We sell camera drones to first-time pilots through our own web shop. We need a foldable camera quadcopter with satellite navigation that travels well by parcel and brings few returns.

1. Volume is 50,000 a year. This is a cheap product, so parts cost and assembly time matter more than refinement.
2. Folded, with battery and obstacle sensor fitted, it must go into a case pocket 210 x 150 x 120 mm.
3. Open, it must be no wider than 490 mm over the turning propellers, so that it can leave through a doorway.
4. Ready to fly, it weighs at most 530 g.
5. It hovers for 24 minutes on one charge. The owner changes the battery without tools and charges it from an ordinary USB-C charger.
6. At full throttle it lifts at least twice its own weight.
7. The arms unfold and fold by hand, with under 5 N at the arm's end. They stay put in both positions, in flight and in the parcel, with nothing loose to lose.
8. The camera tilts by remote control from level to straight down. The propellers' vibration must not spoil the picture.
9. A distance sensor looks all the way round the craft within 1.5 seconds. It is what breaks when a beginner tips the craft over, so the owner must be able to replace it without tools.
10. A hard landing that puts three times the craft's weight on one foot must do no damage.
11. A broken propeller is changed at home with a small screwdriver.
12. It answers our 2.4 GHz handset and sends video to a phone at 5 GHz. Its compass must not be disturbed by the motor currents.
13. It is flown outdoors in dry weather.

The designer's answer:

**What the brief comes down to**

Three needs pull against each other: 24 minutes of hover wants large propellers, the pocket wants a small folded craft, and the price wants few, simple pieces. I plan on 468 g, so each rotor carries 117 g in hover. The hardest structural case is the landing: 3 x 4.6 N = 14 N on one foot at the end of an arm.

**Propellers first**

I choose two-blade propellers 197 mm across. Hover should take about 62 W, and two 3,500 mAh cells at 7.4 V hold 25.9 Wh, which lasts 25 minutes until they are empty. Hover power rises roughly as the diameter falls, so a 150 mm propeller would need some 81 W and last 19 minutes.

The motors stand 201 mm apart fore and aft, which leaves 4.5 mm between the discs in plan. Across the craft they stand up to 242 mm apart, so the open width is 439 mm.

Rigid propellers would ruin the folded length. With folded motors 66 mm behind the centre and 63 mm ahead of it, blades laid along the arms would reach 164 mm back and 162 mm forward, and the craft would be about 325 mm long. So each blade turns freely on a 4 mm post, and spin throws it straight. Blades, hubs and caps are moulded in glass-filled nylon. The blades are gated at the eye so that the fibres run along them.

A propeller of the wrong hand would flip the craft at take-off, beside its pilot. So each hand has its own hub: the clockwise hubs and motor bells have their two screws 13.8 mm apart, the anticlockwise ones 11.8 mm.

**Two levels of arms**

All four arms fold sideways along the body through 118°. On one level they would have to lie side by side, and a second 24 mm pod on each flank would bring the width to about 180 mm. So the front arms sit 36 mm above the rear ones. A rear pod, motor and hub stand 34.2 mm above the rear arm's underside, so they stay below the level of the front arms.

The price is a folding order. The front legs sweep through the place of the open rear arms, so the rear arms fold first. Folded, a rear hub also passes only 0.3 mm under the nose's floor.

**Arms that hold themselves**

A screw or a separate catch would be one more thing to lose. Instead each arm turns on a 3 mm stainless pin and carries two sprung 3 mm balls, which press on a steel plate that cannot turn. The plate's dimples lie 4° beyond both stops, so the balls stand on 40° ramps and keep pushing the arm onto its stop. Two balls at 20 N and 4.3 mm radius give 2 x 20 x tan 40° x 4.3 = 144 N mm, against a motor's peak reaction of 45 N mm. Folding should take about 0.26 N m, or 2.4 N at the motor.

The pin's collar and a clip take the spring force, so the thin shells do not.

The arms are ABS channels closed by screwed covers. At the hinge, two side walls about 3 mm thick and 9.3 mm deep take the landing: 14 N x 113 mm over a section modulus of 87 mm³ is 18 MPa. Full lift gives about 4 MPa.

**Motors**

Geared brushed motors would add wear and noise, so 1806 brushless motors drive directly. At 1,500 rpm per volt, 7 A gives 7 x 9.55 / 1,500 = 0.045 N m. Hover needs 0.014 N m against a rated 0.025. Lift grows with the square of speed: 117 g at 4,900 rpm becomes about 310 g at 8,000 rpm, at 0.037 N m. Each shaft runs in two 2 x 5 x 2.5 mm ball bearings.

**Body, battery and heat**

The hull and upper shell are ABS with 1.2 mm walls, closed by six screws from below. Inside, one moulded tunnel guides the battery and carries both main boards on its roof. The roof also shields the pack from the speed controller's heat, while air passes from slots in the nose's floor to slots in the tail.

The battery is a welded case with its own protection and USB-C charging board. It slides out of the tail when two clips are squeezed. The cells are rated at 10C, or 35 A, and four motors draw 28 A.

A craft that flies its pack empty could fall onto somebody. So the flight board judges the charge from the pack's voltage and current, and lands the craft by itself when a tenth is left. That is 2.6 Wh, or 2.5 minutes of hover, and coming down from 120 m at 2 m/s takes one.

**A steady camera**

A micro servo turns the camera through two equal gears of 22 teeth. The whole mount hangs on four hollow silicone dampers. I aim for a natural frequency of about 40 Hz, half the 82 Hz of hover.

**One sensor that looks round**

Several fixed sensors would cost more and leave gaps between their beams, so one sensor turns on a small turret. A slip ring would allow endless turning, but it is dear and wears. Half a turn each way covers the circle, and a loose coil of lead takes it up. Gears of 20 and 16 teeth turn 288° of a 300° servo into 360°.

The turret is a module with its own plug and two squeeze latches. The plug lies off centre, so it fits only one way round. Its foot is acetal, because the latches must bend repeatedly, and so is its spindle, which slides in ABS.

**Leads and aerials**

Motor leads pass through the arm and rise through a slot beside the hinge pin, so folding moves them little. They end in keyed 15 A plugs. A strip antenna stands in each front leg: 2.4 GHz on the left, 5 GHz on the right. The receiver with its compass sits in the nose, about 50 mm from the nearest battery or motor lead.

**How the shop makes it**

At 50,000 a year all hard plastic pieces are injection moulded. The detent plates are stamped and case-hardened, and the pins are cold headed with a turned groove. Foot pads and the battery cushion are die cut. Motors, servos, cells, cameras and radio modules are bought.

**Assembly and service**

The camera mount is hung under the hull's nose, then the tunnel and boards go in. Each arm is built on its back, so springs and balls drop in, and the clip makes them captive. Clockwise motors go on the front left and rear right arms, anticlockwise ones on the other two, and each hand's arms and propellers are built at a bench of their own. The arms drop into the open hull and their leads are plugged in, except the 5 GHz antenna's, which waits for the video module on the belly cover. No lead goes to the upper shell, which closes the craft. Belly cover, propellers, turret and battery follow. A propeller comes off with two screws from above.

**Check against the brief**

The changes called for below before release are not yet in the model: it still has the present cells, pack and body.

1. Volume: met by the choice of processes. Cost: not costed; 83 screws are a burden on assembly time. Before release the parts must be priced, the assembly timed, and screws replaced by snaps or welds, the arm covers' 16 first.
2. Folded size: met with the present pack, about 187 x 132 x 106 mm with the blades laid along the arms, against 210 x 150 x 120. The 0.3 mm gap under the nose needs a test on moulded parts. It also needs more room: 0.08 mm of play over the hinge's 10.5 mm lets the hub rise 0.8 mm, so the hub cap must get lower.
3. Open width: met, 439 mm against 490.
4. Mass: met with the present cells, 468 g against 530.
5. Hover: missed. The 25 minutes by calculation, to be tested, would empty the pack. With a tenth kept for landing, 0.9 x 25.9 Wh at 62 W last 22.6 minutes. As the cells fill their pack, before release it must get larger cells in a larger pack and body, still to be sized within the 530 g and the pocket. Cells of about 4,200 mAh might do: they hold 31.1 Wh, the craft would weigh some 500 g and draw 68.5 W, and nine tenths of the charge would last 24.5 minutes. That is 2% to spare on an estimate, so hover power must be measured before they are chosen. Battery change and USB-C charging: met, though the pack must come out of the craft to be charged. The electronics draw a little current when off, so the pack should be stored outside the craft. But the case must take the craft with its pack fitted, so the protection module must cut this drain off.
6. Lift: 4 x 310 / 468 = 2.6 times the weight, to be tested.
7. Arms: holding torque met, three times the motor's reaction. The folding force of 2.4 N is to be tested, and so is whether the arms stay folded when a parcel is dropped. By calculation they won't: 0.26 N m holds the 19 g motor alone against 13 times gravity, and a drop brings several times that. So the case needs an insert that holds the arms, still to be drawn.
8. Camera: 90° of tilt met; picture steadiness to be tested.
9. Sensor: full circle met, and tool-free removal met. One second a turn is to be tested.
10. Landing: to be tested. 18 MPa at the arm's root is under half of ABS's yield, about 40 MPa, but the hinge pin's seats must carry the same moment into thin walls, where the stress is still to be worked out.
11. Propeller change: met. On a motor of the other hand each screw misses its thread by 1 mm, so a wrong propeller can't be fitted. Spares need clear marking, so that the owner orders the right hand. Either hub takes either blade, so spares are sold only as whole propellers.
12. Radio, satellite reception and compass: to be tested.
13. Dry weather: met. The vents and the hinges are unsealed, so rain is excluded.

design.py (build123d, millimetres) builds the pieces and their assembly, and ends with product, the parts list, where each made piece names the folder of its shop programs. Its other words: bodies: what moves as one, the first standing still; joins: how the copies of a body hold; joints: a tree, each at 0 in the pose drawn; stops: copies that meet at the end of a range; couples: gears, screws, belts and cables; followers: pushed along until they touch; springs: their two ends; cables: drawn only; order: each copy with the way it comes from, and how far; show: about six seconds of the product at work; limbs: a latch, tab or flap that bends as part of its piece; yearly: how many are made in a year; spec: the ratings, loads, sizes and flows of such a product; drives: what moves each axis; tools: tool points with their payload; balances: it walks, flies, swims or balances. Part 1 of 3:

FILE: design.py
"""Folding camera quadcopter with an obstacle turret. x is the craft's left, y points to the tail."""
import math
from functools import cache
from typing import NamedTuple

from build123d import *


WALL = 1.2
DRAFT, PIN_DRAFT = 0.8, 0.55
CUT, KEEP = Mode.SUBTRACT, Mode.INTERSECT
BASE = (Align.CENTER, Align.CENTER, Align.MIN)
SMALL_PILOT, SMALL_CLEAR, SMALL_HEAD, SMALL_BOSS = 1.35, 1.9, 3.6, 3.8  # 1.7 thread-forming screws
TINY_PILOT, TINY_CLEAR, TINY_HEAD, TINY_BOSS = 1.1, 1.6, 3.0, 3.0  # 1.4 thread-forming screws
SHELL_PILOT, SHELL_CLEAR, SHELL_HEAD, SHELL_BOSS = 1.6, 2.2, 4.5, 4.4  # 2 mm thread-forming screws
M2_CLEAR = 2.2

# Fuselage. A plan lists the corners (x, y, radius) of the left half, nose to tail.
PLAN_Z, LEAN = 64, 1.5
PLAN = [(0, -104, 60), (22, -101.5, 12), (33, -87, 25), (36.3, -68, 120), (38.6, -36, 8), (22.8, -9, 12), (19.6, 77, 3), (0, 79, 80)]
# y, height on the centre line, x and height of the crease, its step, height at CROWN_HALF
CROWN_HALF = 42
CROWN = [(-108, 60, 21, 59.5, 0.3, 57.5), (-75, 69, 21.2, 67.6, 0.5, 61.8), (-40, 73.8, 22, 71.7, 0.6, 64.8),
         (0, 75, 25.5, 70, 0.6, 61.5), (42, 71.6, 26, 66.8, 0.6, 59), (83, 65.6, 26, 63, 0.6, 58)]
BELLY_Z, RIM_Z, SHOULDER_Z, TUB_Z, CHIN_Z = 9.5, 14, 61.5, 46, 56.5
SEAM = [(-130, 55), (-58, SHOULDER_Z), (-12.5, SHOULDER_Z), (-5.5, RIM_Z), (110, RIM_Z)]  # y, z: where upper shell and hull meet
BELLY = [(18, -58, 0), (24.1, -8, 20), (20.9, 78.2, 4.3), (0, 80.3, 80)]
BULKHEAD = [(-37.3, BELLY_Z), (-45, TUB_Z)]  # y, z of the belly's front face
TUB_FOOT = [(0, -94, 50), (18, -92.5, 10), (27.5, -83, 20), (31.5, -68, 60), (38, -38, 8), (19, -5, 0)]
TUB_TOP = [*PLAN[:5], (20.4, -4.9, 0)]
BRACKET = [(16, 14.8, 0), (38, 28.6, 3), (39.6, 52, 3), (16, 62.3, 0)]
BRACKET_ROOF = Plane((22, 40, 36.6), z_dir=(0.2, -0.03, 1))
STRIP_Z, STRIP_END = 52.7, -87.5
PANEL = [(0, -44.2, 30), (12.5, -43.3, 7), (18.2, -36, 12), (17.4, 64.3, 1.5), (13.3, 64.8, 2), (10.5, 59.6, 2)]
PANEL_LEDGE = [(13, -46, 0), (20.5, -40, 0), (20.5, -17, 0), (30, -13, 0), (30, 90, 0)]
TRAY_Z = 63.5  # the floor of the turret's well
PANEL_SCREWS = [(0, -36.5), (0, 42)]
BUTTON = [(0, -61.5, 6), (5.8, -59.6, 1.5), (6.2, -51, 3), (3.8, -46.8, 1.5)]
BUTTON_Y, BUTTON_SEAT, BUTTON_TRAVEL = -53.5, 68.2, 0.3
BUTTON_FLOAT = 0.5  # play above the flange, so that no tolerance holds the switch down
SYMBOL_R, SYMBOL_W, SYMBOL_DEPTH = 2.9, 0.7, 0.25  # the relief on the button
VENT_W, NOSE_VENTS, TAIL_VENTS = 1.6, (-67, 9, 7), (57.8, 10, 3)  # air runs over the boards from nose to tail: middle, length, count
HATCH = (13.15, -32, 50)  # half width, front, back
HATCH_SCREWS, HATCH_SEAT = [(x, y) for y in (-28.5, 46.5) for x in (10, -10)], 12.5
REAR_FEET, PAD, PAD_R = [(9, 66), (-9, 66)], (5.4, 5.4, 1), 1

# Arms. Each is drawn along x from its pivot, folds toward +y, and has its underside at z = 0.
ARM_INNER, ARM_OUTER, BARREL_R, MOTOR_Y = 4.2, -7.5, 7.5, -2
ARM_ROOT_H, ARM_END_H = 20.8, 14.2
TONGUE_LOW, TONGUE_TOP, END_PLAY = 3, 13.5, 0.2
POD_D, POD_H, MOTOR_SEAT = 24, 12, 9
FOLD, STOW_SPLAY = 118, 7
ARM_BEVEL = (42, 2.2, 1.4)  # the facet on the inner top edge: where it starts; its height and width at the pod
# The pin's collar and clip hold arm, springs, balls and detent plate together, so neither shell bears the springs
PIN_D, PIN_Z, PIN_TOP, PIN_PLAY, PIN_COLLAR_D, PIN_COLLAR_H = 3, -2, 19.5, 0.08, 5.4, 0.8
PIN_SEAT, PIN_CHAMFER = TONGUE_TOP + PIN_COLLAR_H + 0.1, 0.3
CLIP_D, GROOVE_D, GROOVE_W, GROOVE_PLAY = 6, 2.3, 0.6, 0.05  # DIN 6799
# Two balls, 20 N each, stand on greased 40 degree ramps of a case-hardened plate. Its dimples lie beyond both stops,
# so the arm is pressed on its stop with 0.14 N m, against the motor's 0.045 N m, and folds at about 0.26 N m.
BALL_D, BALL_R, RAMP, OVERTRAVEL, DIMPLE_D, DIMPLE_HOLE = 3, 4.3, 40, 4, 3, 1.9
DETENT_R, DETENT_T, EAR_ANGLE, PEG_R, PEG_D = 6.4, 0.8, 227, 9.6, 3
DETENT_Z = TONGUE_LOW - END_PLAY - DETENT_T
DIMPLE_PITCH = FOLD + 2 * OVERTRAVEL
BALL_ANGLES = (EAR_ANGLE - DIMPLE_PITCH + OVERTRAVEL, EAR_ANGLE + OVERTRAVEL)
DIMPLE = BALL_D / 2 * (1 - 1 / math.cos(math.radians(RAMP))) + (DIMPLE_D / 2 - BALL_R * math.radians(OVERTRAVEL)) * math.tan(math.radians(RAMP))
BALL_Z = TONGUE_LOW - END_PLAY - DIMPLE + BALL_D / 2
SPRING_D, SPRING_WIRE, SPRING_Z, SPRING_FREE = 3, 0.6, BALL_Z + 1.2, 8.8
SPRING_L = TONGUE_TOP - WALL - SPRING_Z
LUG_R, LUG_FROM, LUG_TO = 12, 90, 134
LUG_FLAT = [(-5, 10.1), (-6.5, 10.1)]  # takes the gate
WELL_D, STOP_D, WELL_R = 6.9, 8, 12  # screw wells; those that stop a lug are stouter
WELL_ANGLE = LUG_TO + FOLD + math.degrees(math.asin((STOP_D / 2 - 0.05) / WELL_R))
# The open arm's stops, in the arm's frame. In front a web ties the end of the tub's wall to the screw well.
# At the rear the hull's rim rises as a buttress on the well, and its foot runs on to the pin's seat.
STOP_FACE, STOP_BACK, STOP_PLAY = ARM_OUTER + 0.04, -13.6, 0.2  # the buttress's face and back; the upper shell's play round it
STOP_WEB, STOP_WEB_TOP = [(2, -11.4), (14, -8.4), (14, -7), (10, -7), (2, -9.6)], 10
BUTTRESS = [(1, STOP_BACK), (12, STOP_BACK), (12, -9.5), (9, STOP_FACE), (6, STOP_FACE)]
BUTTRESS_FOOT = [(0, -14.5), (4, -16.5), (9.5, -6.5), (6.5, -1), (4.5, -3), (5.8, -7.4)]
SLOT_LAND = (-18.7, -17)  # y at the sill and at the chin of the land that blunts the tub's wall behind a front slot
ARM_SCREW_Y, POD_SCREW_Y, COVER_SEAT = -3.2, 7.7, 2.8
ROOT_WALL, ROOT_END = 3.2, 34  # thicker walls where the arm steps down to its tongue
WIRE_R, WIRE_SLOT, WIRE_RISE = 4.7, (-38, -3, 2.4), TONGUE_TOP + 2.8  # angles and width
SLEEVE, SLEEVE_AT = (6.9, 2, 12), (42, 1.85, 7.55)
LEG = [(0, -6.5, 11, -5.9, 5.9, 2.5), (-7, -3.2, 10.6, -5.1, 5.8, 2.2), (-17, -0.2, 10, -4, 5.65, 1.9), (-46.5, 1, 8.2, -1.5, 5.3, 1.5)]  # z, x0, x1, y0, y1, radius
LEG_TIP, LEG_WALL = (4.6, 1.9), 1.1
ANTENNA, ANTENNA_LEAN = (4, 0.8, 40), 0.7  # a printed strip, stuck by its back to the inside of a leg
ANTENNA_X, ANTENNA_Y, ANTENNA_Z = LEG_TIP[0], LEG[-1][4] - LEG_WALL - ANTENNA[1] / 2, LEG[-1][0] + LEG_WALL + 0.1
LENS_W, LENS_H, LENS_BACK, LENS_FRONT = 9.6, 4.8, 7.6, 13.3
LIGHT_BOARD, LIGHT_R = (11, 5.6, 0.8), 0.6


class Arm(NamedTuple):
    pivot: tuple
    angle: float
    length: float
    step: tuple  # where the root's step crosses the outer and the inner face
    hand: int  # 1 folds anticlockwise
    spin: int  # 1 turns anticlockwise
    propeller: float

    def place(self, x=0, y=0, z=0):
        return Pos(self.pivot) * Rot(0, 0, self.angle) * Pos(x, self.hand * y, z)

    def point(self, x=0, y=0, z=0):
        return tuple(self.place(x, y, z).position)

    def spot(self, radius, angle):
        return self.point(*polar(radius, angle))[:2]

    def motor(self, x=0, y=0, z=0):
        return self.place(self.length + x, MOTOR_Y + y, z)

    def other_side(self, propeller):
        x, y, z = self.pivot
        return Arm((-x, y, z), 180 - self.angle, self.length, self.step, -self.hand, -self.spin, propeller)


FRONT = Arm((30, -42, 47.5), -31.5, 108, (15.5, 26.5), 1, -1, 59.5)
REAR = Arm((31.5, 42.3, 11.5), 32.5, 106, (15.4, 22.6), -1, 1, 119.5)
ARMS = {"front left": FRONT, "front right": FRONT.other_side(118.5), "rear left": REAR, "rear right": REAR.other_side(60)}
FRONT_ARMS, REAR_ARMS = list(ARMS.values())[:2], list(ARMS.values())[2:]

# 1806 outrunner and propeller
CAN_D, MOTOR_H, MOTOR_PCD, SHAFT_D = 23, 14.5, 12, 2
STATOR_D, STATOR_Z, STATOR_H, TEETH, MAGNETS, VENTS = 18, 4.7, 6, 12, 14, 8
BEARING_D, BEARING_H, BEARING_Z = 5, 2.5, (0.7, 8.4)  # MR52
HUB_PLATE, HUB_SEAT, HUB_PAD, CAP_Z, CAP_H, HUB_FLOOR = 2.8, 1.5, 4.7, 8.1, 2.6, 3.3
HUB_SCREW_Y = {1: 5.9, -1: 6.9}  # by spin, so that no propeller fits a motor of the other hand
BLADE_PIVOT, POST_D, EYE_R, EYE_H, BLADE_SCREW_Z = 8.5, 4, 4.9, 3.2, 3.1
EYE_Z = (HUB_PAD + CAP_Z) / 2
# distance from the pivot; y and z of the leading edge; y and z of the trailing edge; thickness
BLADE = [(2.6, 2.7, 0.1, -2.7, -0.1, 2.6), (6, 4.2, 0.7, -3.6, -0.9, 2.5), (10, 5.6, 1.1, -7.2, -2.6, 2.1), (14.5, 6.6, 1.3, -12.2, -4.3, 1.9),
         (21.5, 7.3, 1.4, -14.4, -5, 1.8), (32, 7.7, 1.4, -13.2, -4.4, 1.7), (46, 7.5, 1.6, -10.6, -2.9, 1.5), (60, 6.7, 2.1, -7.9, -1.1, 1.4),
         (74, 5.5, 2.3, -5.4, 0.4, 1.2), (83, 4.6, 2.4, -3.8, 1.3, 1.1), (87.5, 3.5, 2.4, -2.4, 1.8, 1), (89.8, 1.7, 2.3, -0.5, 2.1, 0.95)]
BLADE_SWING = (-114, 110)  # until the neck meets the hub
BLADE_EDGE, BLADE_WALL, BLADE_TAPER = 0.3, 0.84, 1  # the trailing edge's land, and the last stretch over which the least wall runs out to it

# Camera. Its mount is drawn with x toward the tail, y up and z along the tilt axis.
TILT_AXIS, TILT_POSE, TILT_RANGE = (0, -81.5, 22), 10, 90
MOUNT = Pos(TILT_AXIS) * Plane.YZ.location
YOKE = [(-9, -9, 9), (17, -9, 0), (17.3, -8, 0), (22.6, -8, 1.5), (22.6, 9, 1.5), (-9, 9, 9)]
CHEEK_IN, CHEEK_SEAM, CHEEK_OUT, YOKE_WALL, YOKE_TOP = 12.4, 18, 20.5, 1, 11.6
CAMERA_R, CAMERA_HALF, BEZEL, BEZEL_Z, LENS_X = 8.4, 12, (20.4, 12.4), 9.8, -3.3
CAMERA_SCREWS = [(6.4, 3.2), (6.4, -3.2)]
TILT_MODULE, TILT_TEETH, GEAR_H, PRESSURE_ANGLE, BACKLASH, JOURNAL_PLAY = 0.6, 22, 3, 25, 0.06, 0.1
KEY_D, KEY_FLAT, KEY_GRIP, CABLE_BORE = 4.6, 0.4, 0.1, 2.2  # the flatted shafts that carry gears
CAMERA_LEAD, CAMERA_PLUG = 1.3, (9, 1.3)  # twenty micro-coaxial cores and their flat plug
TILT_CENTRES, GEAR_Z = TILT_MODULE * TILT_TEETH, 14.2
SERVO, SERVO_END, SERVO_SHAFT = (13.5, 6.2, 13.5), 3.4, 5
PLATE_Y, PLATE_SCREWS = 15.3, [(19.4, 7), (19.4, -7)]
PLATE_Z = TILT_AXIS[2] + PLATE_Y
DAMPERS, DAMPER_HOLE = [(x, y) for y in (-75, -57.5) for x in (12.8, -12.8)], 5
# Hollow balls of 30 Shore A, 0.25 N/mm each: the mount swings at 40 Hz, half the rotors' 82 Hz in hover
DAMPER_R, DAMPER_WALL = 4.9, 0.6

# Turret, a module that plugs into the deck. It is drawn about its own axis, at its true height.
TURRET_Y = -15.7
PEDESTAL, PEDESTAL_Z, PEDESTAL_TOP, PEDESTAL_LEAN = (12.4, -16.3, 16.4), 72.8, 85.2, 8
PEDESTAL_SCREWS = [(6.6, -1.5), (-6.6, -1.5)]
GRIP, GRIP_TOP = (-5, 2), 79.6  # front and back of the two grips, which are the ends of the foot's latches
LATCH_X, LATCH_T, LATCH_TIP, LATCH_Z, LATCH_TURN = 10.55, 1.15, 13.4, 72.5, 6  # their barbs catch under the deck panel
FOOT_WALL, FOOT_BOARD, FOOT_BOARD_Y, FOOT_BOARD_Z = 1.1, (19, 16.6, 0.8), -5.2, 65.9
PLUG_Y, PLUG, PLUG_PITCH, PLUG_PIN_D, SOCKET_H = -8, (4, 6), 2, 0.5, 4.6  # off centre, so that the turret goes in one way only
COLLAR, COLLAR_TOP = (9, -12.3, 10.5), 89.2
HEAD, HEAD_Z, HEAD_TOP = (10.6, -9.6, 12), 89.4, 106
EAR, EAR_TOP, EAR_SCREW, EAR_SEAT = (14.5, -4.2, 6.4), 102.6, (11.7, 1.1), 96
FACE, FACE_Z, FACE_EYES = (22, 16, 3.6), 97.9, [(-4.4, 3.2), (3.8, 9.4)]  # width, height, radius; x and size of the openings
BEZEL_DEPTH, HUB_TOP = 2.4, 93
# The servo's 288 degrees turn the head through 360; the spindle's bore passes the sensor's plug, JST SUR, 4.2 x 1.4
SCAN_MODULE, TURRET_TEETH, SPINDLE_TEETH, SCAN_ANGLE, TURRET_GEAR_Z = 0.5, 20, 16, 116, 79
SPINDLE_D, SPINDLE_BORE, SPINDLE_BOSS, GEAR_HUB, STOP_LUG = 7.4, 4.7, 9.7, 6.4, (5.2, 1.4)
HUB_GROWTH = 0.1  # the nylon gear's hub grows on its shaft and in damp air
SPINDLE = Rot(0, 0, SCAN_ANGLE)
TURRET_SERVO = SPINDLE * Pos(SCAN_MODULE * (TURRET_TEETH + SPINDLE_TEETH) / 2, 0, TURRET_GEAR_Z - 0.2) * SPINDLE.inverse()

# Battery, deck and boards
PACK_HALF, PACK_FRONT, PACK_SHOULDER, PACK_END = 16, -29, 60, 79
PACK_TAIL = 12.4  # half width between the clips; it stops them before they are overbent
PACK_Z, PACK_SEAM, PACK_TOP, PACK_WALL = 21.5, 40, 50.5, 1.1
DOOR_TOP, PACK_NOSE = PACK_TOP + 0.4, 0.8
RAIL_X, RUNNER, RUNNER_H = 15, (13.15, 14.35), 1.2  # the runners lie between the rails; upside down they meet the door's lintel
USB_X, USB_SHELL, USB_MOUTH, USB_TONGUE, USB_DEPTH = 10.8, (8.94, 3.26), (8.34, 2.56), (6.69, 0.7), 6.2  # USB Type-C receptacle, upright
PACK_BOARD = PACK_FRONT + 7
CUSHION, CUSHION_Z, CUSHION_SQUEEZE = (14, 5, 2), 32.8, 0.6  # foam that presses the pack against its barbs with about 5 N
CELL, CELL_Y = (28.8, 78, 12.7), 19.3  # leaves 5% of their height to swell
CLIP_T, CLIP_Z, CLIP_END, BARB_Y, BARB = 1.8, 29, 83, 76.45, 1.5
TUNNEL_HALF, TUNNEL_Z, DECK_Z, TUNNEL_END, SHELF_END = 16.3, 16.5, 52, 73, -63
FRAME_SCREWS = [(6, -57, DECK_Z), (-6, -57, DECK_Z), (20.5, 30.5, TUNNEL_Z + WALL), (-20.5, 30.5, TUNNEL_Z + WALL)]
CONTACT_Y, CONTACT_TOP, CONTACT_SCREWS = -34, 44.5, [(10.5, -34), (-10.5, -34)]
BLADES_X, CONTACT_FACE = (-4.5, -1.5, 1.5, 4.5), PACK_FRONT - CUSHION[2] + CUSHION_SQUEEZE
BOARD_Z, BOARD_T, BOARD_R = 55.3, 1, 2
BATTERY_VOLTS, MOTOR_AMPS = 7.4, 7
FLIGHT_BOARD, FLIGHT_Y, FLIGHT_HOLES = (33, 56), -40, [(x, y) for y in (-19, 25) for x in (13.5, -13.5)]
ESC_BOARD, ESC_Y, ESC_HOLES = (34, 60), 33, [(14, 0), (-14, 0), (0, 11)]
BOARD_POSTS = [(x, y + FLIGHT_Y) for x, y in FLIGHT_HOLES] + [(x, y + ESC_Y) for x, y in ESC_HOLES]
MR30, MR30_PITCH, MR30_MOUTH, MR30_DEPTH, MR30_PLUG = (11.4, 5.2), 3.5, 13.2, 5.5, 8  # the motors' keyed three-pole connector, 15 A
PHASE_X, PHASE_Y = 8.25, ESC_BOARD[1] / 2 - MR30_MOUTH  # its middle pin on the speed controller board
BOARD_RESTS = [(x, ESC_Y + y) for y in (-28.3, 28.3) for x in (PHASE_X, -PHASE_X)]
# Where leads meet the boards, in the craft's coordinates, but the lights' pads in those of their own board
POWER_PADS, LIGHT_PADS, LIGHT_Y = [(0, 20.4), (0, 24.7)], [(3.9, 1.2), (-3.9, 1.2)], {"front": -26.8, "rear": -20.6}
SOCKETS = {"link": (0, -12), "receiver": (0, -68), "tilt": (-8.6, -68), "video": (9, -68), "antenna": (13, -43), "turret": (0, TURRET_Y + PLUG_Y)}
SOCKET_DEPTH, LIGHT_SOCKET_DEPTH = 3.2, 2.1  # from the middle of a JST SH and a JST SUR socket to its mouth
FOOT_SOCKETS = {"scan": (6.3, -9), "range": (-6.3, -9)}  # about the turret's axis
SWITCH_H, SWITCH_TOP, PLUNGER_D = 3, 7, 2.5
VIDEO_Y, VIDEO_Z, VIDEO_SCREWS = 17, 15.5, [(9.5, -2), (-9.5, 36)]
FLOW_Y, FLOW_Z = -18, 14.5
FLOW_PEGS = [(x, FLOW_Y - 4.2) for x in (5, -5)]
# The receiver and its compass lie in the nose, 50 mm from the nearest battery or motor lead
RECEIVER_Y, RECEIVER_Z, RECEIVER_CAN, RECEIVER_PEGS = -85, 51, 1.6, [(11.7, 0), (-11.7, 0)]


def polar(radius, angle):
    return radius * math.cos(math.radians(angle)), radius * math.sin(math.radians(angle))


def slope(angle):
    return math.tan(math.radians(angle))


def both(half):
    """The whole of a symmetric plan."""
    return [*half, *((-x, y, r) for x, y, r in reversed(half) if x)]


def flipped(corners):
    """A plan on the craft's other side."""
    return [(-x, y, r) for x, y, r in reversed(corners)]


def rect(x0, x1, y0, y1, r=0):
    return [(x0, y0, r), (x1, y0, r), (x1, y1, r), (x0, y1, r)]


def oblong(half, y0, y1, r=0):
    return rect(-half, half, y0, y1, r)


def ring(corners, z=0, grow=0):
    """The outline through anticlockwise corners (x, y, radius) at height z, moved outward by grow."""
    points, bends = [Vector(x, y, z) for x, y, _ in corners], []
    for k, (corner, (_, _, r)) in enumerate(zip(points, corners)):
        into, out = (corner - points[k - 1]).normalized(), (points[(k + 1) % len(points)] - corner).normalized()
        turn = math.atan2(into.cross(out).Z, into.dot(out))
        corner += Vector(into.Y + out.Y, -into.X - out.X) * (grow / (1 + into.dot(out)))
        r = r and max(r + (grow if turn > 0 else -grow), 0.3)
        leg = r * math.tan(abs(turn) / 2)
        bends.append((corner - into * leg, corner + (out - into).normalized() * (r / math.cos(turn / 2) - r), corner + out * leg))
    edges = []
    for (start, middle, end), after in zip(bends, bends[1:] + bends[:1]):
        if (end - start).length > 1e-6:
            edges.append(Edge.make_three_point_arc(start, middle, end))
        if (after[0] - end).length > 1e-6:
            edges.append(Edge.make_line(end, after[0]))
    return Wire(edges)


def taper(corners, z0, z1, draft=DRAFT, grow=0):
    """A solid on a plan at z0 that narrows by its draft toward z1, which may lie above or below."""
    face, high = Face(ring(corners, z0, grow)), (0, 0, abs(z1 - z0))
    solid = Solid.extrude_taper(face, high, draft) if draft else Solid.extrude(face, high)
    return solid if z1 > z0 else solid.mirror(Plane.XY.offset(z0))


def prism(corners, z0, z1, draft=DRAFT, grow=0, mode=Mode.ADD):
    add(taper(corners, z0, z1, draft, grow), mode=mode)


def cones(spots, d, z0, z1, draft=0.6):
    """Round bosses or holes, d across at z0, that narrow toward z1."""
    high, way = abs(z1 - z0), (0, 0, z1 - z0)
    planes = [Plane((x, y, z0), z_dir=way) for x, y, *_ in spots]
    return [Solid.make_cone(d / 2, d / 2 - high * slope(draft), high, at) if draft else Solid.make_cylinder(d / 2, high, at) for at in planes]


def bosses(spots, d, z0, z1, draft=0.6):
    add(cones(spots, d, z0, z1, draft))


def holes(spots, d, z0, z1, draft=0):
    add(cones(spots, d, z0, z1, draft), mode=CUT)


def pilots(spots, d, mouth, end):
    """Cored holes for thread-forming screws."""
    holes(spots, d + 0.05, mouth, end, PIN_DRAFT)


def across(profile, half=70):
    """A side profile (y, z) drawn out to both sides."""
    return Solid.extrude(Face(Wire.make_polygon([(-half, y, z) for y, z in profile])), (2 * half, 0, 0))


def key(z0, z1, grow=0, at=Plane.XY, d=KEY_D, draft=0):
    """The flatted shaft that carries a gear; its flat faces +y."""
    with BuildPart() as shaft:
        with BuildSketch(at.offset(z0)):
            Circle(d / 2 + grow)
            with Locations((0, d / 2 - KEY_FLAT + grow)):
                Rectangle(d, d, align=(Align.CENTER, Align.MIN), mode=CUT)
        extrude(amount=z1 - z0, taper=draft)
    return shaft.part


def lengthwise(profile, y0, y1):
    """A cross profile (x, z) drawn out from y0 to y1."""
    return Solid.extrude(Face(Wire.make_polygon([(x, y0, z) for x, z in profile])), (0, y1 - y0, 0))


def sided(side, x0, x1, y0, y1, r=0):
    """A rectangle on the left side (1) or the right (-1)."""
    return rect(*sorted((side * x0, side * x1)), y0, y1, r)


# ---------------------------------------------------------------- fuselage

SHELL_SCREWS = [(side * x, y, z) for x, y, z in [(24.4, -77, 58.3), (*FRONT.spot(WELL_R, WELL_ANGLE), 60.5), (*REAR.spot(WELL_R, WELL_ANGLE), 27)] for side in (1, -1)]
WELL_FLOOR = 1.6


@cache
def crown(drop=0):
    """All that lies under the deck's curved top, lowered by drop. The top itself has a crease on each side."""
    sections = []
    for y, top, x, z, step, edge in CROWN:
        fall, middle = 2 * (top - z) / x, (x + CROWN_HALF) / 2
        foot = z - 0.8 * fall + step
        guide = foot - fall * (middle - x)
        left = [(x, z), (x + 0.8, foot), (middle, guide), (CROWN_HALF, edge), (CROWN_HALF, 0), (middle, (foot + 2 * guide + edge) / 4 - step / 2)]
        a, b = ([Vector(side * u, y, v - drop) for u, v in left] for side in (1, -1))
        edges = [Edge.make_line(b[3], b[4]), Edge.make_line(b[4], a[4]), Edge.make_line(a[4], a[3])]
        if drop:
            points = [a[3], a[5], a[0], Vector(0, y, top - drop), b[0], b[5], b[3]]
            edges.append(Edge.make_spline(points, parameters=[0, 1, 2, 4.4, 6.8, 7.8, 8.8]))
        else:
            edges += [Edge.make_bezier(*a[3:0:-1]), Edge.make_line(a[1], a[0]), Edge.make_bezier(a[0], Vector(0, y, 2 * top - z), b[0]), Edge.make_line(b[0], b[1]), Edge.make_bezier(*b[1:4])]
        sections.append(Wire(edges))
    return Solid.make_loft(sections)


@cache
def bracket(inset):
    with BuildPart() as block:
        prism(BRACKET, RIM_Z - 5, 45, 1, grow=5 * slope(1) - inset)
        split(bisect_by=BRACKET_ROOF.offset(-inset), keep=Keep.BOTTOM)
        roof = block.faces().sort_by(Axis.Z)[-1]
        chamfer(roof.edges().sort_by(Axis.X)[1:], 1.4 - 0.55 * inset)
    return block.part


@cache
def upper_body(depth=0):
    """The upper shell's skin at depth 0, the room inside it at depth 1."""
    inset = depth * WALL
    with BuildPart() as body:
        prism(both(PLAN), 6, 80, LEAN, grow=(PLAN_Z - 6) * slope(LEAN) - inset)
        add(crown(inset), mode=KEEP)
        if depth:
            add(taper(both(PANEL_LEDGE), 55, 82, 0) - crown(2 * inset), mode=CUT)
        add([bracket(inset), bracket(inset).mirror(Plane.YZ)])
    return body.part


@cache
def tub(inset):
    rise = inset / (CHIN_Z - TUB_Z)
    foot = [tuple(a + (b - a) * rise for a, b in zip(low, high)) for low, high in zip(TUB_FOOT, TUB_TOP)]
    levels = [(foot, TUB_Z + inset, -1.2 * inset), (TUB_TOP, CHIN_Z, -1.15 * inset), (TUB_TOP, 66, 0.15 - 1.15 * inset)]
    return Solid.make_loft([ring(both(half), z, grow) for half, z, grow in levels], ruled=True)


@cache
def hull_body(depth=0):
    """The hull's skin at depth 0, the room inside it at depth 1."""
    inset = depth * WALL
    (y0, z0), (y1, z1) = BULKHEAD
    with BuildPart() as body:
        prism(both(BELLY), 65, BELLY_Z + inset, 0.6, grow=(65 - RIM_Z) * slope(0.6) - inset)
        split(bisect_by=Plane((0, y0, z0), z_dir=(0, z1 - z0, y0 - y1)).offset(inset))
        for ear in (BRACKET, flipped(BRACKET)):
            prism(ear, RIM_Z + 1, BELLY_Z + inset, 1, grow=-inset)
        add(tub(inset))
    return body.part


@cache
def below_seam():
    return across([*SEAM, (SEAM[-1][0], -30), (SEAM[0][0], -30)])


@cache
def hull_side():
    """What belongs to the hull: all below the seam, and the sill under the battery with a notch for each runner."""
    notches = [taper(sided(side, *RUNNER, 70, 95), PACK_Z, PACK_Z - RUNNER_H - 0.3, 3, 0.35) for side in (1, -1)]
    return below_seam() + taper(oblong(TUNNEL_HALF, 74, 90), RIM_Z - 1, PACK_Z - 0.3, 1).cut(*notches)


def hinge_slot(arm):
    """The opening that an arm's tongue swings through; a front one ends at the open arm's stop, a rear one takes its stop in."""
    front, z = arm.pivot[1] < 0, arm.pivot[2]
    edge, gap = ARM_OUTER - 0.14 if front else STOP_BACK - STOP_PLAY, ARM_INNER + (0.9 if front else 3.2)
    spots = [arm.point(0, edge), arm.point(26, edge), arm.spot(34, FOLD / 2), arm.spot(math.hypot(29, gap), FOLD + math.degrees(math.atan2(gap, 29))), arm.spot(gap, FOLD + 90)]
    corners = [(x, y, 0) for x, y, *_ in spots[::arm.hand]]
    return taper(corners, SHOULDER_Z + 1, z + TONGUE_LOW - 0.5, 0.6) if front else taper(corners, RIM_Z - 1, z + TONGUE_TOP + 0.5, 0.6)


def open_stop(arm):
    """It leads the open arm's load into the screw well and the floor."""
    x, y, z = arm.pivot
    web, buttress, foot = ([(*arm.point(*corner)[:2], 0) for corner in plan[::arm.hand]] for plan in (STOP_WEB, BUTTRESS, BUTTRESS_FOOT))
    if y < 0:
        return taper(web, TUB_Z + WALL / 2, z + STOP_WEB_TOP, PIN_DRAFT) & tub(WALL / 2)
    skin, room = (bracket(inset) if x > 0 else bracket(inset).mirror(Plane.YZ) for inset in (0, WALL / 2))
    return (taper(buttress, RIM_Z, z + TONGUE_TOP + 0.5 - STOP_PLAY, PIN_DRAFT) & skin) + (taper(foot, BELLY_Z + WALL / 2, RIM_Z, PIN_DRAFT) & room)


def strip_notch(grow=0):
    return taper(oblong(45, -115, STRIP_END), 62, STRIP_Z - grow, 14, grow=2 + grow)


def battery_door():
    return taper(oblong(TUNNEL_HALF + 0.45, 70, 100), RIM_Z - 1, DOOR_TOP, 0.6)


def button_hole():
    return taper(both(BUTTON), BUTTON_SEAT - 1, 76, 0.6, 0.3)


def tray(grow=0):
    """The turret's well with room for its latches, and the wells of the deck panel's screws."""
    half, front, back = PEDESTAL
    plans = [oblong(half + 0.25, TURRET_Y + front - 0.6, TURRET_Y + back + 0.25, 3), oblong(LATCH_TIP + 0.7, TURRET_Y + GRIP[0] - 0.8, TURRET_Y + GRIP[1] + 0.8, 0.6),
             *(oblong(3.2, y - 3.2, y + 5, 1.5) for _, y in PANEL_SCREWS)]
    return Part() + [taper(plan, 80, TRAY_Z - grow, 1, grow=grow) for plan in plans]


def tail_vents():
    """Formed by a slide."""
    middle, length, count = TAIL_VENTS
    with BuildPart() as vents:
        with BuildSketch(Plane.XZ.offset(-TUNNEL_END)):
            with Locations((0, middle)), GridLocations(length + 2, 2 * VENT_W, 2, count):
                SlotOverall(length, VENT_W)
        extrude(amount=-10)
    return vents.part


def bracket_ribs(side):
    """They tie a rear pin's seat to the bracket's walls and to the screw beside it; two stand clear of the wires."""
    (x, y, z), (sx, sy, sz), t = REAR.pivot, SHELL_SCREWS[4], WALL / 2
    ribs = [(22, x, y - t, y + t, z + PIN_SEAT + 0.4), (x - t, x + t, y, 64, z + PIN_SEAT + 0.4), (x, 42, y - t, y + t, z + WIRE_RISE + 1.2), (x - t, x + t, 14, y, z + WIRE_RISE + 1.2),
            (sx, x, sy - t, sy + t, sz + 0.5), (sx - t, sx + t, y, sy, sz + 0.5)]
    room = bracket(WALL / 2) if side > 0 else bracket(WALL / 2).mirror(Plane.YZ)
    return [taper(sided(side, *plan), 38, low, PIN_DRAFT, 0.04) & room for *plan, low in ribs]


def make_upper_shell():
    with BuildPart() as inside:
        add(tray(WALL))
        prism(both(BUTTON), 76, BUTTON_SEAT, grow=1.5)
        for x, y, z in SHELL_SCREWS[:4]:
            bosses([(x, y)], SHELL_BOSS + 0.3, z + 13, z)
        bosses([arm.pivot for arm in FRONT_ARMS], 6.6, 74, FRONT.pivot[2] + PIN_SEAT)
        add(crown(WALL / 2), mode=KEEP)
        bosses(SHELL_SCREWS[4:], SHELL_BOSS + 0.2, 35.7, SHELL_SCREWS[4][2])
        bosses([arm.pivot for arm in REAR_ARMS], 6.5, 34.1, REAR.pivot[2] + PIN_SEAT)
        add([*bracket_ribs(1), *bracket_ribs(-1)])
    with BuildPart() as shell:
        add(upper_body())
        add(upper_body(1), mode=CUT)
        add(below_seam(), mode=CUT)
        add([hinge_slot(ARMS["rear left"]), hinge_slot(ARMS["rear right"]), battery_door()], mode=CUT)
        add(inside.part)
        add(taper(both(PANEL), 60, 80, 0, grow=0.15) - crown(WALL), mode=CUT)
        add(tray(), mode=CUT)
        add([button_hole(), tail_vents()], mode=CUT)
        holes(PANEL_SCREWS, SMALL_CLEAR, TRAY_Z - 2, TRAY_Z)
        with Locations((0, TURRET_Y)):
            prism(plug_plan(1.7), TRAY_Z - 2, TRAY_Z + 1, 0, mode=CUT)
        with Locations(*SHELL_SCREWS):
            pilots([(0, 0)], SHELL_PILOT, 0, 7)
        for arms, cored in ((FRONT_ARMS, 0.9), (REAR_ARMS, 2.4)):
            with Locations(*[arm.pivot for arm in arms]):
                holes([(0, 0)], PIN_D + 0.04, TONGUE_TOP, PIN_TOP + cored)
        with Locations(*[arm.pivot for arm in ARMS.values()]):
            holes([(0, 0)], PIN_D + 0.8, PIN_SEAT, PIN_SEAT + 0.5, 45)
    return shell.part


def make_hull():
    with BuildPart() as hull:
        add(hull_body())
        add(hull_body(1), mode=CUT)
        add(hull_side(), mode=KEEP)
        add([open_stop(arm) for arm in ARMS.values()])
        add([hinge_slot(ARMS["front left"]), hinge_slot(ARMS["front right"]), strip_notch()], mode=CUT)
        (low, high), sill = SLOT_LAND, FRONT.pivot[2] + TONGUE_LOW - 0.5
        add(across([(low - 3, sill), (low, sill), (high, CHIN_Z), (high + 0.2, PLAN_Z), (low - 3, PLAN_Z)]), mode=CUT)
        # Hinge seats: a ring under the detent plate, a boss for the pin, and the peg that keeps the plate from turning
        for arm in ARMS.values():
            z, peg = arm.pivot[2], [arm.spot(PEG_R, EAR_ANGLE)]
            floor = (TUB_Z if z > TUB_Z else BELLY_Z) + WALL
            bosses([arm.pivot], 13.9, floor - 0.6, z + DETENT_Z)
            holes([arm.pivot], 11.4, z + DETENT_Z, floor, 0.6)
            holes([arm.pivot], 2 * DETENT_R + 0.3, z + TONGUE_LOW, z + DETENT_Z)
            bosses([arm.pivot], CLIP_D, z + PIN_Z, z + DETENT_Z - GROOVE_W - 0.2, 0)
            holes([arm.pivot], PIN_D + 0.04, z + PIN_Z, z + TONGUE_LOW)
            bosses(peg, PEG_D + 1.2, floor - 0.6, z + DETENT_Z)
            prism([(*arm.point(*polar(r, EAR_ANGLE + turn))[:2], 0) for r, turn in ((6.3, -10), (PEG_R, -7), (PEG_R, 7), (6.3, 10))][::arm.hand], floor - 0.6, z + DETENT_Z)
            bosses(peg, PEG_D, z + DETENT_Z, z + TONGUE_LOW, 0)
            bosses(peg, PEG_D, z + TONGUE_LOW, z + TONGUE_LOW + 0.7, 30)
        # Screw wells; those beside the hinges stop the folded arms
        for x, y, z in SHELL_SCREWS:
            floor = TUB_Z if z > TUB_Z else BELLY_Z
            bosses([(x, y)], WELL_D if (x, y, z) in SHELL_SCREWS[:2] else STOP_D, floor + 0.8, z)
            holes([(x, y)], SHELL_HEAD, floor - 1, z - WELL_FLOOR, 0.6)
            holes([(x, y)], SHELL_CLEAR, floor, z)
        # Battery rails, belly hatch and rear feet
        prism(oblong(*HATCH, 3), BELLY_Z - 1, BELLY_Z + 2, 0, grow=0.15, mode=CUT)
        for side in (1, -1):
            prism(sided(side, RAIL_X - 0.6, RAIL_X + 0.6, -31, TUNNEL_END), BELLY_Z + WALL, PACK_Z - 0.05, 0.6)
        add(across([(TUNNEL_END - 5, PACK_Z), (TUNNEL_END + 1, PACK_Z - 1.2), (TUNNEL_END + 1, PACK_Z)], TUNNEL_HALF), mode=CUT)
        for x, y in HATCH_SCREWS:
            prism(rect(*sorted((0.8 * x, 1.52 * x)), y - 2, y + 2, 1), HATCH_SEAT, HATCH_SEAT + 4.4)
            prism(rect(*sorted((math.copysign(HATCH[0] + 0.15, x), 1.5 * x)), y - 2, y + 2), BELLY_Z + WALL, HATCH_SEAT, 0)
        pilots(HATCH_SCREWS, SMALL_PILOT, HATCH_SEAT, HATCH_SEAT + 5)
        for x, y in REAR_FEET:
            prism(rect(x - 4, x + 4, y - 4.5, y + 4.5, 2.5), BELLY_Z, PAD[2], 6)
            prism(rect(x - 4, x + 4, y - 4.5, y + 4.5, 2.5), BELLY_Z + WALL, PAD[2] + WALL, 6, grow=-1.1, mode=CUT)
        # Bosses for the tunnel, holes for the dampers and the camera's leads
        for x, y, z in FRAME_SCREWS:
            floor = TUB_Z if z > TUB_Z else BELLY_Z
            bosses([(x, y)], SMALL_BOSS, floor + WALL, z - WALL)
            pilots([(x, y)], SMALL_PILOT, z - WALL, max(floor, z - WALL - 5.2))
        holes(DAMPERS, DAMPER_HOLE, TUB_Z - 1, TUB_Z + 2)
        prism(rect(-22, -15.5, -71.5, -61, 2), TUB_Z - 1, TUB_Z + 2, 0, mode=CUT)
        # Air inlets, and the receiver's seat with the pegs that set its compass straight
        middle, length, count = NOSE_VENTS
        with BuildSketch(Plane.XY.offset(TUB_Z)):
            with Locations((0, middle)), GridLocations(2 * VENT_W, 0, count, 1):
                SlotOverall(length, VENT_W, rotation=90)
        extrude(amount=WALL, mode=CUT)
        pegs = [(x, y + RECEIVER_Y) for x, y in RECEIVER_PEGS]
        for side in (1, -1):
            prism(sided(side, 5, 6.1, RECEIVER_Y - 6, RECEIVER_Y + 8), TUB_Z + WALL, RECEIVER_Z)
        bosses(pegs, 3.2, TUB_Z + WALL, RECEIVER_Z + RECEIVER_CAN)
        bosses(pegs, 1.9, RECEIVER_Z + RECEIVER_CAN, RECEIVER_Z + RECEIVER_CAN + 1.8, 2)
    return hull.part


def make_nose_strip():
    with BuildPart() as strip:
        add(tub(0.4))
        add(tub(1.5), mode=CUT)
        add(below_seam(), mode=KEEP)
        add(strip_notch(-0.02), mode=KEEP)
    return strip.part


def make_deck_panel():
    with BuildPart() as panel:
        prism(both(PANEL), 60, 80, 0)
        add(crown(WALL), mode=CUT)
        bosses(PANEL_SCREWS, SMALL_BOSS + 0.3, 78, TRAY_Z)
        add(crown(), mode=KEEP)
        pilots(PANEL_SCREWS, SMALL_PILOT, TRAY_Z, TRAY_Z + 5.5)
        with Locations((0, TURRET_Y)):
            prism(oblong(*PEDESTAL, 2.4), 70, 80, 0, grow=0.45, mode=CUT)
    return panel.part


def make_power_button():
    flange = BUTTON_SEAT - BUTTON_FLOAT
    with BuildPart() as button:
        prism(both(BUTTON), flange - 0.5, 76, 0.6)
        add(crown(), mode=KEEP)
        prism(both(BUTTON), flange - 1, flange, 0, grow=1.1)
        prism(both(BUTTON), BUTTON_SEAT - 2, BUTTON_SEAT + 1.6, grow=-1.1, mode=CUT)
        # The stem is pressed on the switch's plunger
        stem, plunger = [(0, BUTTON_Y)], BOARD_Z + BOARD_T + SWITCH_TOP
        bosses(stem, PLUNGER_D + 2.1, BUTTON_SEAT + 1.6, plunger - 2.8)
        holes(stem, PLUNGER_D - 0.05, plunger - 2.8, plunger)
        holes(stem, PLUNGER_D - 0.6, plunger, BUTTON_SEAT, PIN_DRAFT)
        with BuildSketch(Plane.XY.offset(BUTTON_SEAT)) as symbol:
            with Locations(*stem):
                SlotArc(Edge.make_circle(SYMBOL_R, start_angle=125, end_angle=415), SYMBOL_W)
                with Locations((0, 0.65 * SYMBOL_R)):
                    SlotOverall(1.4 * SYMBOL_R, SYMBOL_W, rotation=90)
        add(extrude(symbol.sketch, 8, mode=Mode.PRIVATE) - crown().moved(Pos(0, 0, -SYMBOL_DEPTH)), mode=CUT)
    return button.part


def make_belly_cover():
    with BuildPart() as cover:
        prism(oblong(*HATCH, 3), BELLY_Z, BELLY_Z + WALL, 0)
        bosses(HATCH_SCREWS, SMALL_HEAD + 2.2, BELLY_Z + WALL, HATCH_SEAT)
        holes(HATCH_SCREWS, SMALL_HEAD, BELLY_Z, HATCH_SEAT - WALL)
        holes(HATCH_SCREWS, SMALL_CLEAR, BELLY_Z, HATCH_SEAT)
        bosses(VIDEO_SCREWS, SMALL_BOSS, BELLY_Z + WALL, VIDEO_Z)
        pilots(VIDEO_SCREWS, SMALL_PILOT, VIDEO_Z, BELLY_Z + 1)
        bosses([(0, FLOW_Y)], 9.6, BELLY_Z + WALL, FLOW_Z)
        bosses(FLOW_PEGS, 3.8, BELLY_Z + WALL, FLOW_Z)
        bosses(FLOW_PEGS, 1.3, FLOW_Z, FLOW_Z + 1.4, 2)
        holes([(0, FLOW_Y)], 7.4, BELLY_Z, FLOW_Z, 0.6)
        with BuildSketch(Plane.XY.offset(BELLY_Z)):
            with Locations((0, VIDEO_Y)), GridLocations(11.5, 3.4, 2, 9):
                SlotOverall(9, 1.5)
        extrude(amount=WALL, mode=CUT)
    return cover.part


def tunnel_profile(grow, y0, y1, low=TUNNEL_Z):
    top = DECK_Z - WALL + grow
    corners = [(side * (TUNNEL_HALF + grow + (DECK_Z - z) * slope(0.6)), z) for side, z in ((1, low), (1, top), (-1, top), (-1, low))]
    return lengthwise(corners, y0, y1)


def make_battery_tunnel():
    ceiling, front = DECK_Z - WALL, PACK_FRONT - WALL - 0.4
    with BuildPart() as tunnel:
        add(tunnel_profile(WALL, SHELF_END, TUNNEL_END))
        add(tunnel_profile(0, SHELF_END - 1, TUNNEL_END + 1), mode=CUT)
        add(across([(SHELF_END - 1, ceiling), (front - 4, ceiling), (front - 0.5, TUNNEL_Z), (SHELF_END - 1, TUNNEL_Z)]), mode=CUT)
        add(across([(TUNNEL_END, ceiling), (TUNNEL_END + 1, ceiling), (TUNNEL_END + 1, TUNNEL_Z), (TUNNEL_END - 1, TUNNEL_Z)]), mode=CUT)
        for side in (1, -1):
            prism(rect(*sorted((side * 8.4, side * 17.2)), front, PACK_FRONT - 0.03), ceiling, 30, 0.6)
        for x, y, z in FRAME_SCREWS[2:]:
            prism(rect(*sorted((0.84 * x, 1.11 * x)), y - 2.5, y + 2.5), TUNNEL_Z, z, 0)
        bosses(BOARD_POSTS, SMALL_BOSS, DECK_Z, BOARD_Z)
        bosses(BOARD_RESTS, 2.4, DECK_Z, BOARD_Z)
        pilots(BOARD_POSTS, SMALL_PILOT, BOARD_Z, ceiling)
        bosses(CONTACT_SCREWS, SMALL_BOSS, ceiling, CONTACT_TOP)
        pilots(CONTACT_SCREWS, SMALL_PILOT, CONTACT_TOP, ceiling)
        for x, y, z in FRAME_SCREWS:
            holes([(x, y)], SMALL_CLEAR, z - WALL, z)
        with BuildSketch(Plane.XY.offset(ceiling)):
            with Locations((0, -27)):  # the battery's leads rise here; the rest of the roof shields the pack from the bridges' heat
                RectangleRounded(14, 20, 3)
        extrude(amount=WALL, mode=CUT)
    return tunnel.part


def make_foot_pad():
    with BuildPart() as pad:
        with BuildSketch():
            RectangleRounded(*PAD[:2], PAD_R)
        extrude(amount=PAD[2])
    return pad.part


# ---------------------------------------------------------------- arms

def handed(shape, arm):
    return shape if arm.hand > 0 else shape.mirror(Plane.XZ)


def step_plan(arm):
    """The root's side of the oblique step."""
    outer, inner = arm.step
    return [(-16, -16, 0), (outer - 3, -16, 0), (outer - 1.5 * (inner - outer) / 11, ARM_OUTER - 1.5, 0), (inner + 4 * (inner - outer) / 11, ARM_INNER + 4, 0), (inner, 16, 0), (-16, 16, 0)]


BALL_SPOTS = [polar(BALL_R, angle) for angle in BALL_ANGLES]


def arm_screws(arm):  # the two in the pod hold the leg
    return [(32, ARM_SCREW_Y), (arm.length - 24, ARM_SCREW_Y), (arm.length, MOTOR_Y - POD_SCREW_Y), (arm.length, MOTOR_Y + POD_SCREW_Y)]


@cache
def arm_body(arm, depth=0):
    """An arm's skin at depth 0, the channel inside it at depth 1."""
    inset, r, pod = depth * WALL, BARREL_R, [(arm.length, MOTOR_Y)]
    corners = [(arm.length, ARM_OUTER, 0), (arm.length, ARM_INNER, 0), (r * math.sqrt(2) - ARM_INNER, ARM_INNER, 0.5), (r * (math.sqrt(2) - 1), r, r), (-r, r, r), (-r, -r, r)]
    fall = (ARM_ROOT_H - ARM_END_H) / (arm.length - POD_D / 2 - 24)
    (start, high, wide), end = ARM_BEVEL, arm.length - POD_D / 2
    tip, low, back = (Vector(x, ARM_INNER - 0.3 - y, ARM_ROOT_H - fall * (x - 24) - z) for x, y, z in ((start, 0, 0), (end, 0, high), (end, wide, 0)))
    bevel = Plane(tip, z_dir=(back - tip).cross(low - tip))
    with BuildPart() as body:
        prism(corners, 0, 26, grow=-inset)
        split(bisect_by=Plane((24, 0, ARM_ROOT_H - inset), z_dir=(fall, 0, 1)), keep=Keep.BOTTOM)
        if not depth:
            top = body.faces().sort_by(Axis.Z)[-1]
            chamfer(top.edges().sort_by(Axis.X)[:-1], 0.5)
        split(bisect_by=bevel.offset(-inset), keep=Keep.BOTTOM)
        prism(step_plan(arm), 27, TONGUE_TOP - inset, 1, grow=inset + 0.2, mode=CUT)
        pod_top = POD_H - depth * (POD_H - MOTOR_SEAT + WALL)
        holes(pod, POD_D + 0.6 + 2 * inset, 20, pod_top, 1)
        bosses(pod, POD_D - 2 * inset, 0, pod_top, DRAFT)
    return body.part


@cache
def cover_side(arm):
    """What belongs to an arm's cover: its underside, stepped up at the tongue."""
    return taper(rect(-30, 140, -30, 30), -60, WALL, 0) + taper(step_plan(arm), 0, TONGUE_LOW + WALL, 1, grow=1.4)


def lens_notch(arm):
    notch = rect(arm.length + 8, arm.length + 16, MOTOR_Y - LENS_W / 2, MOTOR_Y + LENS_W / 2)
    return taper(notch, 0, WALL + LENS_H + 0.1, grow=0.14)

@cache
def arm_shell(arm):
    pod = (arm.length, MOTOR_Y)
    low, ceiling = TONGUE_LOW + WALL, TONGUE_TOP - WALL
    with BuildPart() as inside:
        bosses(arm_screws(arm), SMALL_BOSS + 0.4, 22, COVER_SEAT)
        for x, y in arm_screws(arm):
            prism(rect(x - 0.65, x + 0.65, *sorted((y, y + math.copysign(POD_D, y)))), 22, COVER_SEAT + 0.4, PIN_DRAFT)
        for y0, y1 in ((ARM_OUTER, ARM_OUTER + ROOT_WALL), (ARM_INNER - ROOT_WALL, BARREL_R)):
            prism(rect(-2, ROOT_END, y0, y1), 22, COVER_SEAT + 0.4, PIN_DRAFT)
        bosses([(0, 0)], 5.5, ceiling + 0.3, low)
        bosses(BALL_SPOTS, BALL_D + 2.5, ceiling + 0.3, low)
        add(arm_body(arm, 0.5), mode=KEEP)
    with BuildPart() as shell:
        add(arm_body(arm))
        # The frame round the light
        prism(rect(arm.length + 9, arm.length + POD_D / 2 + 0.1, MOTOR_Y - LENS_W / 2 - 1.3, MOTOR_Y + LENS_W / 2 + 1.3, 0.4), 0, WALL + LENS_H + 1.1)
        add(arm_body(arm, 1), mode=CUT)
        add(inside.part)
        add([cover_side(arm), lens_notch(arm)], mode=CUT)
        # The lug that stops the folded arm
        root = BARREL_R - WALL / 2
        prism([(x, y, 0) for x, y in (polar(root, LUG_FROM), *LUG_FLAT, polar(LUG_R, LUG_TO), polar(root, LUG_TO))], low, TONGUE_TOP, PIN_DRAFT)
        # The wires leave through the top of the tongue
        with BuildSketch(Plane.XY.offset(ceiling)):
            SlotArc(Edge.make_circle(WIRE_R, start_angle=WIRE_SLOT[0], end_angle=WIRE_SLOT[1]), WIRE_SLOT[2])
        extrude(amount=WALL, mode=CUT)
        holes([pod], POD_D - 2.7, POD_H, MOTOR_SEAT, 1)
        pilots(arm_screws(arm), SMALL_PILOT, COVER_SEAT, COVER_SEAT + 5.2)
        holes([(0, 0)], PIN_D + PIN_PLAY + 0.17, low, TONGUE_TOP, PIN_DRAFT)
        holes(BALL_SPOTS, SPRING_D + 0.25, low, ceiling, PIN_DRAFT)
        with Locations((*pod, MOTOR_SEAT)):
            Hole(2.4, 2)
            with PolarLocations(MOTOR_PCD / 2, 4, 45):
                Hole(M2_CLEAR / 2, 2)
        prism(rect(arm.length - 10.2, arm.length - 6.4, MOTOR_Y - 2.3, MOTOR_Y + 2.3, 1), MOTOR_SEAT - 2, MOTOR_SEAT + 1, 0, mode=CUT)
    return shell.part


def leg(arm, inset=0):
    levels = [(z + inset * (k == len(LEG) - 1), *row) for k, (z, *row) in enumerate(LEG)]
    if inset:
        levels[0] = (WALL + 0.1, *levels[0][1:])
    return Pos(arm.length, MOTOR_Y) * Solid.make_loft([ring(rect(*row), z, -inset) for z, *row in levels], ruled=True)


@cache
def arm_cover(arm):
    with BuildPart() as cover:
        add(arm_body(arm))
        add(cover_side(arm), mode=KEEP)
        prism(step_plan(arm), -1, TONGUE_LOW, 1, grow=0.1, mode=CUT)
        # Screw wells, pin hole and the guides of the balls
        bosses(arm_screws(arm), SMALL_HEAD + 2, WALL, COVER_SEAT)
        holes(arm_screws(arm), SMALL_HEAD, 0, COVER_SEAT - WALL)
        holes(arm_screws(arm), SMALL_CLEAR, 0, COVER_SEAT)
        holes([(0, 0)], PIN_D + PIN_PLAY, 0, TONGUE_TOP)
        holes(BALL_SPOTS, BALL_D + 0.1, TONGUE_LOW, TONGUE_LOW + WALL)
        if arm.pivot[1] < 0:
            add(leg(arm))
            add(leg(arm, LEG_WALL), mode=CUT)
    return cover.part


def make_front_left_arm():
    return arm_shell(FRONT)


def make_front_right_arm():
    return mirror(arm_shell(FRONT), Plane.XZ)


def make_rear_left_arm():
    return mirror(arm_shell(REAR), Plane.XZ)


def make_rear_right_arm():
    return arm_shell(REAR)


def make_front_left_leg():
    return arm_cover(FRONT)


def make_front_right_leg():
    return mirror(arm_cover(FRONT), Plane.XZ)


def make_rear_left_cover():
    return mirror(arm_cover(REAR), Plane.XZ)


def make_rear_right_cover():
    return arm_cover(REAR)


def make_light_lens():
    """Drawn from its back face, with z pointing out of the pod."""
    with BuildPart() as lens:
        prism(oblong(LENS_W / 2 + 1, -LENS_H / 2, LENS_H / 2), 0, 1, 0)
        prism(oblong(LENS_W / 2, -LENS_H / 2, LENS_H / 2, 0.8), 1, LENS_FRONT - LENS_BACK, 0.6)
        chamfer(lens.faces().sort_by(Axis.Z)[-1].edges(), 0.5)
        prism(oblong(LENS_W / 2 - 1.1, 1.1 - LENS_H / 2, LENS_H / 2 - 1.1, 0.4), 0, LENS_FRONT - LENS_BACK - 1.4, 0.6, mode=CUT)
    return lens.part


def make_detent_spring():
    with BuildPart() as spring:
        Cylinder(SPRING_D / 2, SPRING_L, align=BASE)
        Hole(SPRING_D / 2 - SPRING_WIRE)
    return spring.part


DIMPLES = [polar(BALL_R, turn * DIMPLE_PITCH) for turn in (-1, 0, 1)]
DETENT_EAR, DETENT_FILLET, DETENT_PLAY = PEG_D / 2 + 1.6, 1, 0.06


def make_detent_plate():
    """Drawn with its ear along x; it is the same on all four arms."""
    with BuildPart() as plate:
        with BuildSketch() as outline:
            Circle(DETENT_R)
            with Locations((PEG_R / 2, 0)):
                SlotCenterToCenter(PEG_R, 2 * DETENT_EAR)
            fillet(outline.vertices().filter_by(lambda v: 1 < v.X < DETENT_R), DETENT_FILLET)
        extrude(amount=DETENT_T)
        holes([(0, 0)], PIN_D + DETENT_PLAY, 0, DETENT_T)
        holes([(PEG_R, 0)], PEG_D + DETENT_PLAY, 0, DETENT_T)
        with Locations(*[(x, y, DETENT_T) for x, y in DIMPLES]):
            CounterSinkHole(DIMPLE_HOLE / 2, DIMPLE_D / 2, counter_sink_angle=180 - 2 * RAMP)
    return plate.part


def make_hinge_pin():
    with BuildPart() as pin:
        bosses([(0, 0)], PIN_D, PIN_Z, PIN_TOP, 0)
        chamfer(pin.edges().filter_by(GeomType.CIRCLE), PIN_CHAMFER)
        bosses([(0, 0)], PIN_COLLAR_D, TONGUE_TOP, TONGUE_TOP + PIN_COLLAR_H, 0)
        with BuildSketch(Plane.XY.offset(DETENT_Z - GROOVE_W)):
            Circle(PIN_D)
            Circle(GROOVE_D / 2, mode=CUT)
        extrude(amount=GROOVE_W + GROOVE_PLAY, mode=CUT)
    return pin.part


def make_pin_clip():
    with BuildPart() as clip:
        Cylinder(CLIP_D / 2, GROOVE_W, align=BASE)
        Hole(GROOVE_D / 2)
        prism(rect(0, CLIP_D, -1.05, 1.05), 0, GROOVE_W, 0, mode=CUT)
    return clip.part


def make_wire_sleeve():  # holds an arm's wires side by side, clear of their solder joints
    high, wide, length = SLEEVE
    with BuildPart() as sleeve:
        with BuildSketch():
            SlotOverall(high, wide, rotation=90)
            SlotOverall(high - 0.8, wide - 0.8, rotation=90, mode=CUT)
        extrude(amount=length)
    return sleeve.part


# ---------------------------------------------------------------- motors and propellers

def make_motor_base():
    with BuildPart() as base:
        with BuildSketch():
            Circle(4.6)
            with PolarLocations(0, 2, 45, 180):
                SlotCenterToCenter(MOTOR_PCD, 4.6)
        extrude(amount=3)
        Cylinder(3.25, BEARING_Z[1] + BEARING_H, align=BASE)
        Hole(1.9)
        holes([(0, 0)], BEARING_D, 0, BEARING_Z[0] + BEARING_H)
        holes([(0, 0)], BEARING_D, BEARING_Z[1], MOTOR_H)
        with PolarLocations(MOTOR_PCD / 2, 4, 45):
            Hole(1, 4)
    return base.part


def make_motor_stator():
    with BuildPart() as stator:
        with BuildSketch(Plane.XY.offset(STATOR_Z)):
            Circle(STATOR_D / 2)
            Circle(STATOR_D / 2 - 0.7, mode=CUT)
            with PolarLocations(STATOR_D / 2, TEETH, 180 / TEETH):
                Rectangle(3, 1, mode=CUT)
            Circle(4.6)
            with PolarLocations(6.4, TEETH):
                Rectangle(4.4, 1.2)
            Circle(3.25, mode=CUT)
        extrude(amount=STATOR_H)
    return stator.part


def make_motor_winding():
    with BuildPart() as winding:
        with Locations((0, 0, STATOR_Z + STATOR_H / 2)), PolarLocations(6.5, TEETH):
            Box(3, 2.5, STATOR_H + 1.6)
        with BuildSketch(Plane.XY.offset(STATOR_Z - 0.8)):
            Circle(5.6)
            Circle(4.4, mode=CUT)
        extrude(amount=0.6)
        add(make_motor_stator(), mode=CUT)
    return winding.part


def make_motor_bearing():
    with BuildPart() as bearing:
        Cylinder(BEARING_D / 2, BEARING_H, align=BASE)
        Hole(SHAFT_D / 2)
    return bearing.part


def make_motor_bell(spin):
    r, shaft, top = CAN_D / 2, SHAFT_D / 2, MOTOR_H
    with BuildPart() as bell:
        with BuildSketch(Plane.XZ):
            Polygon((0, -0.3), (shaft, -0.3), (shaft, 0.2), (0.75, 0.2), (0.75, 0.65), (shaft, 0.65), (shaft, BEARING_Z[1] + BEARING_H + 0.05), (1.6, BEARING_Z[1] + BEARING_H + 0.05), (1.6, top - 2.6), (r - 1.8, top - 2.6),
                    (r - 0.9, top - 3), (r - 0.9, 3.4), (r, 3.4), (r, top - 2.8), (r - 1.5, top), (shaft, top), (shaft, top + 3), (0, top + 3), align=None)
        revolve(axis=Axis.Z)
        with Locations((0, 0, top - 1.3)), PolarLocations(r - 0.8, VENTS, 180 / VENTS):
            Box(3.6, 5.6, 3.6, mode=CUT)
        holes(HUB_SCREWS[spin], 2, top - 3, top)
    return bell.part


def make_motor_magnets():
    with BuildPart() as magnets:
        with BuildSketch(Plane.XY.offset(STATOR_Z)):
            Circle(CAN_D / 2 - 0.9)
            Circle(STATOR_D / 2 + 0.3, mode=CUT)
            with PolarLocations(STATOR_D / 2 + 0.5, MAGNETS):
                Rectangle(1.6, 0.7, mode=CUT)
        extrude(amount=STATOR_H)
    return magnets.part


def make_motor_clip():
    with BuildPart() as clip:
        Cylinder(2, 0.4, align=BASE)
        Hole(0.76)
        with Locations((1.5, 0)):
            Box(3, 1.2, 1, mode=CUT)
    return clip.part


BLADE_POSTS = [(BLADE_PIVOT, 0), (-BLADE_PIVOT, 0)]
HUB_SCREWS = {spin: [(0, y), (0, -y)] for spin, y in HUB_SCREW_Y.items()}


def propeller_hub(spin):
    with BuildPart() as hub:
        prism([(0, -10.3, 3), (14.9, 0, 3.3), (0, 10.3, 3), (-14.9, 0, 3.3)], 0, HUB_PLATE, 3)
        bosses(BLADE_POSTS, 6, 0, HUB_PAD, 1)
        prism(oblong(3.3, -3.6, 3.6, 1), HUB_PLATE, CAP_Z, 1)
        bosses(HUB_SCREWS[spin], 6.3, 0, HUB_PLATE, 3)
        holes(HUB_SCREWS[spin], 4.2, HUB_SEAT, HUB_PLATE)
        holes(HUB_SCREWS[spin], M2_CLEAR, 0, HUB_SEAT)
        holes(BLADE_POSTS, SMALL_HEAD, 0, BLADE_SCREW_Z, 0.6)
        holes(BLADE_POSTS, SMALL_CLEAR, 0, HUB_PAD)
        holes([(0, 0)], SHAFT_D + 0.05, 0, 4)
        prism(oblong(2, -2.3, 2.3, 0.5), CAP_Z, HUB_FLOOR, 1, mode=CUT)
    return hub.part


def make_clockwise_hub():
    return propeller_hub(-1)


def make_anticlockwise_hub():
    return propeller_hub(1)
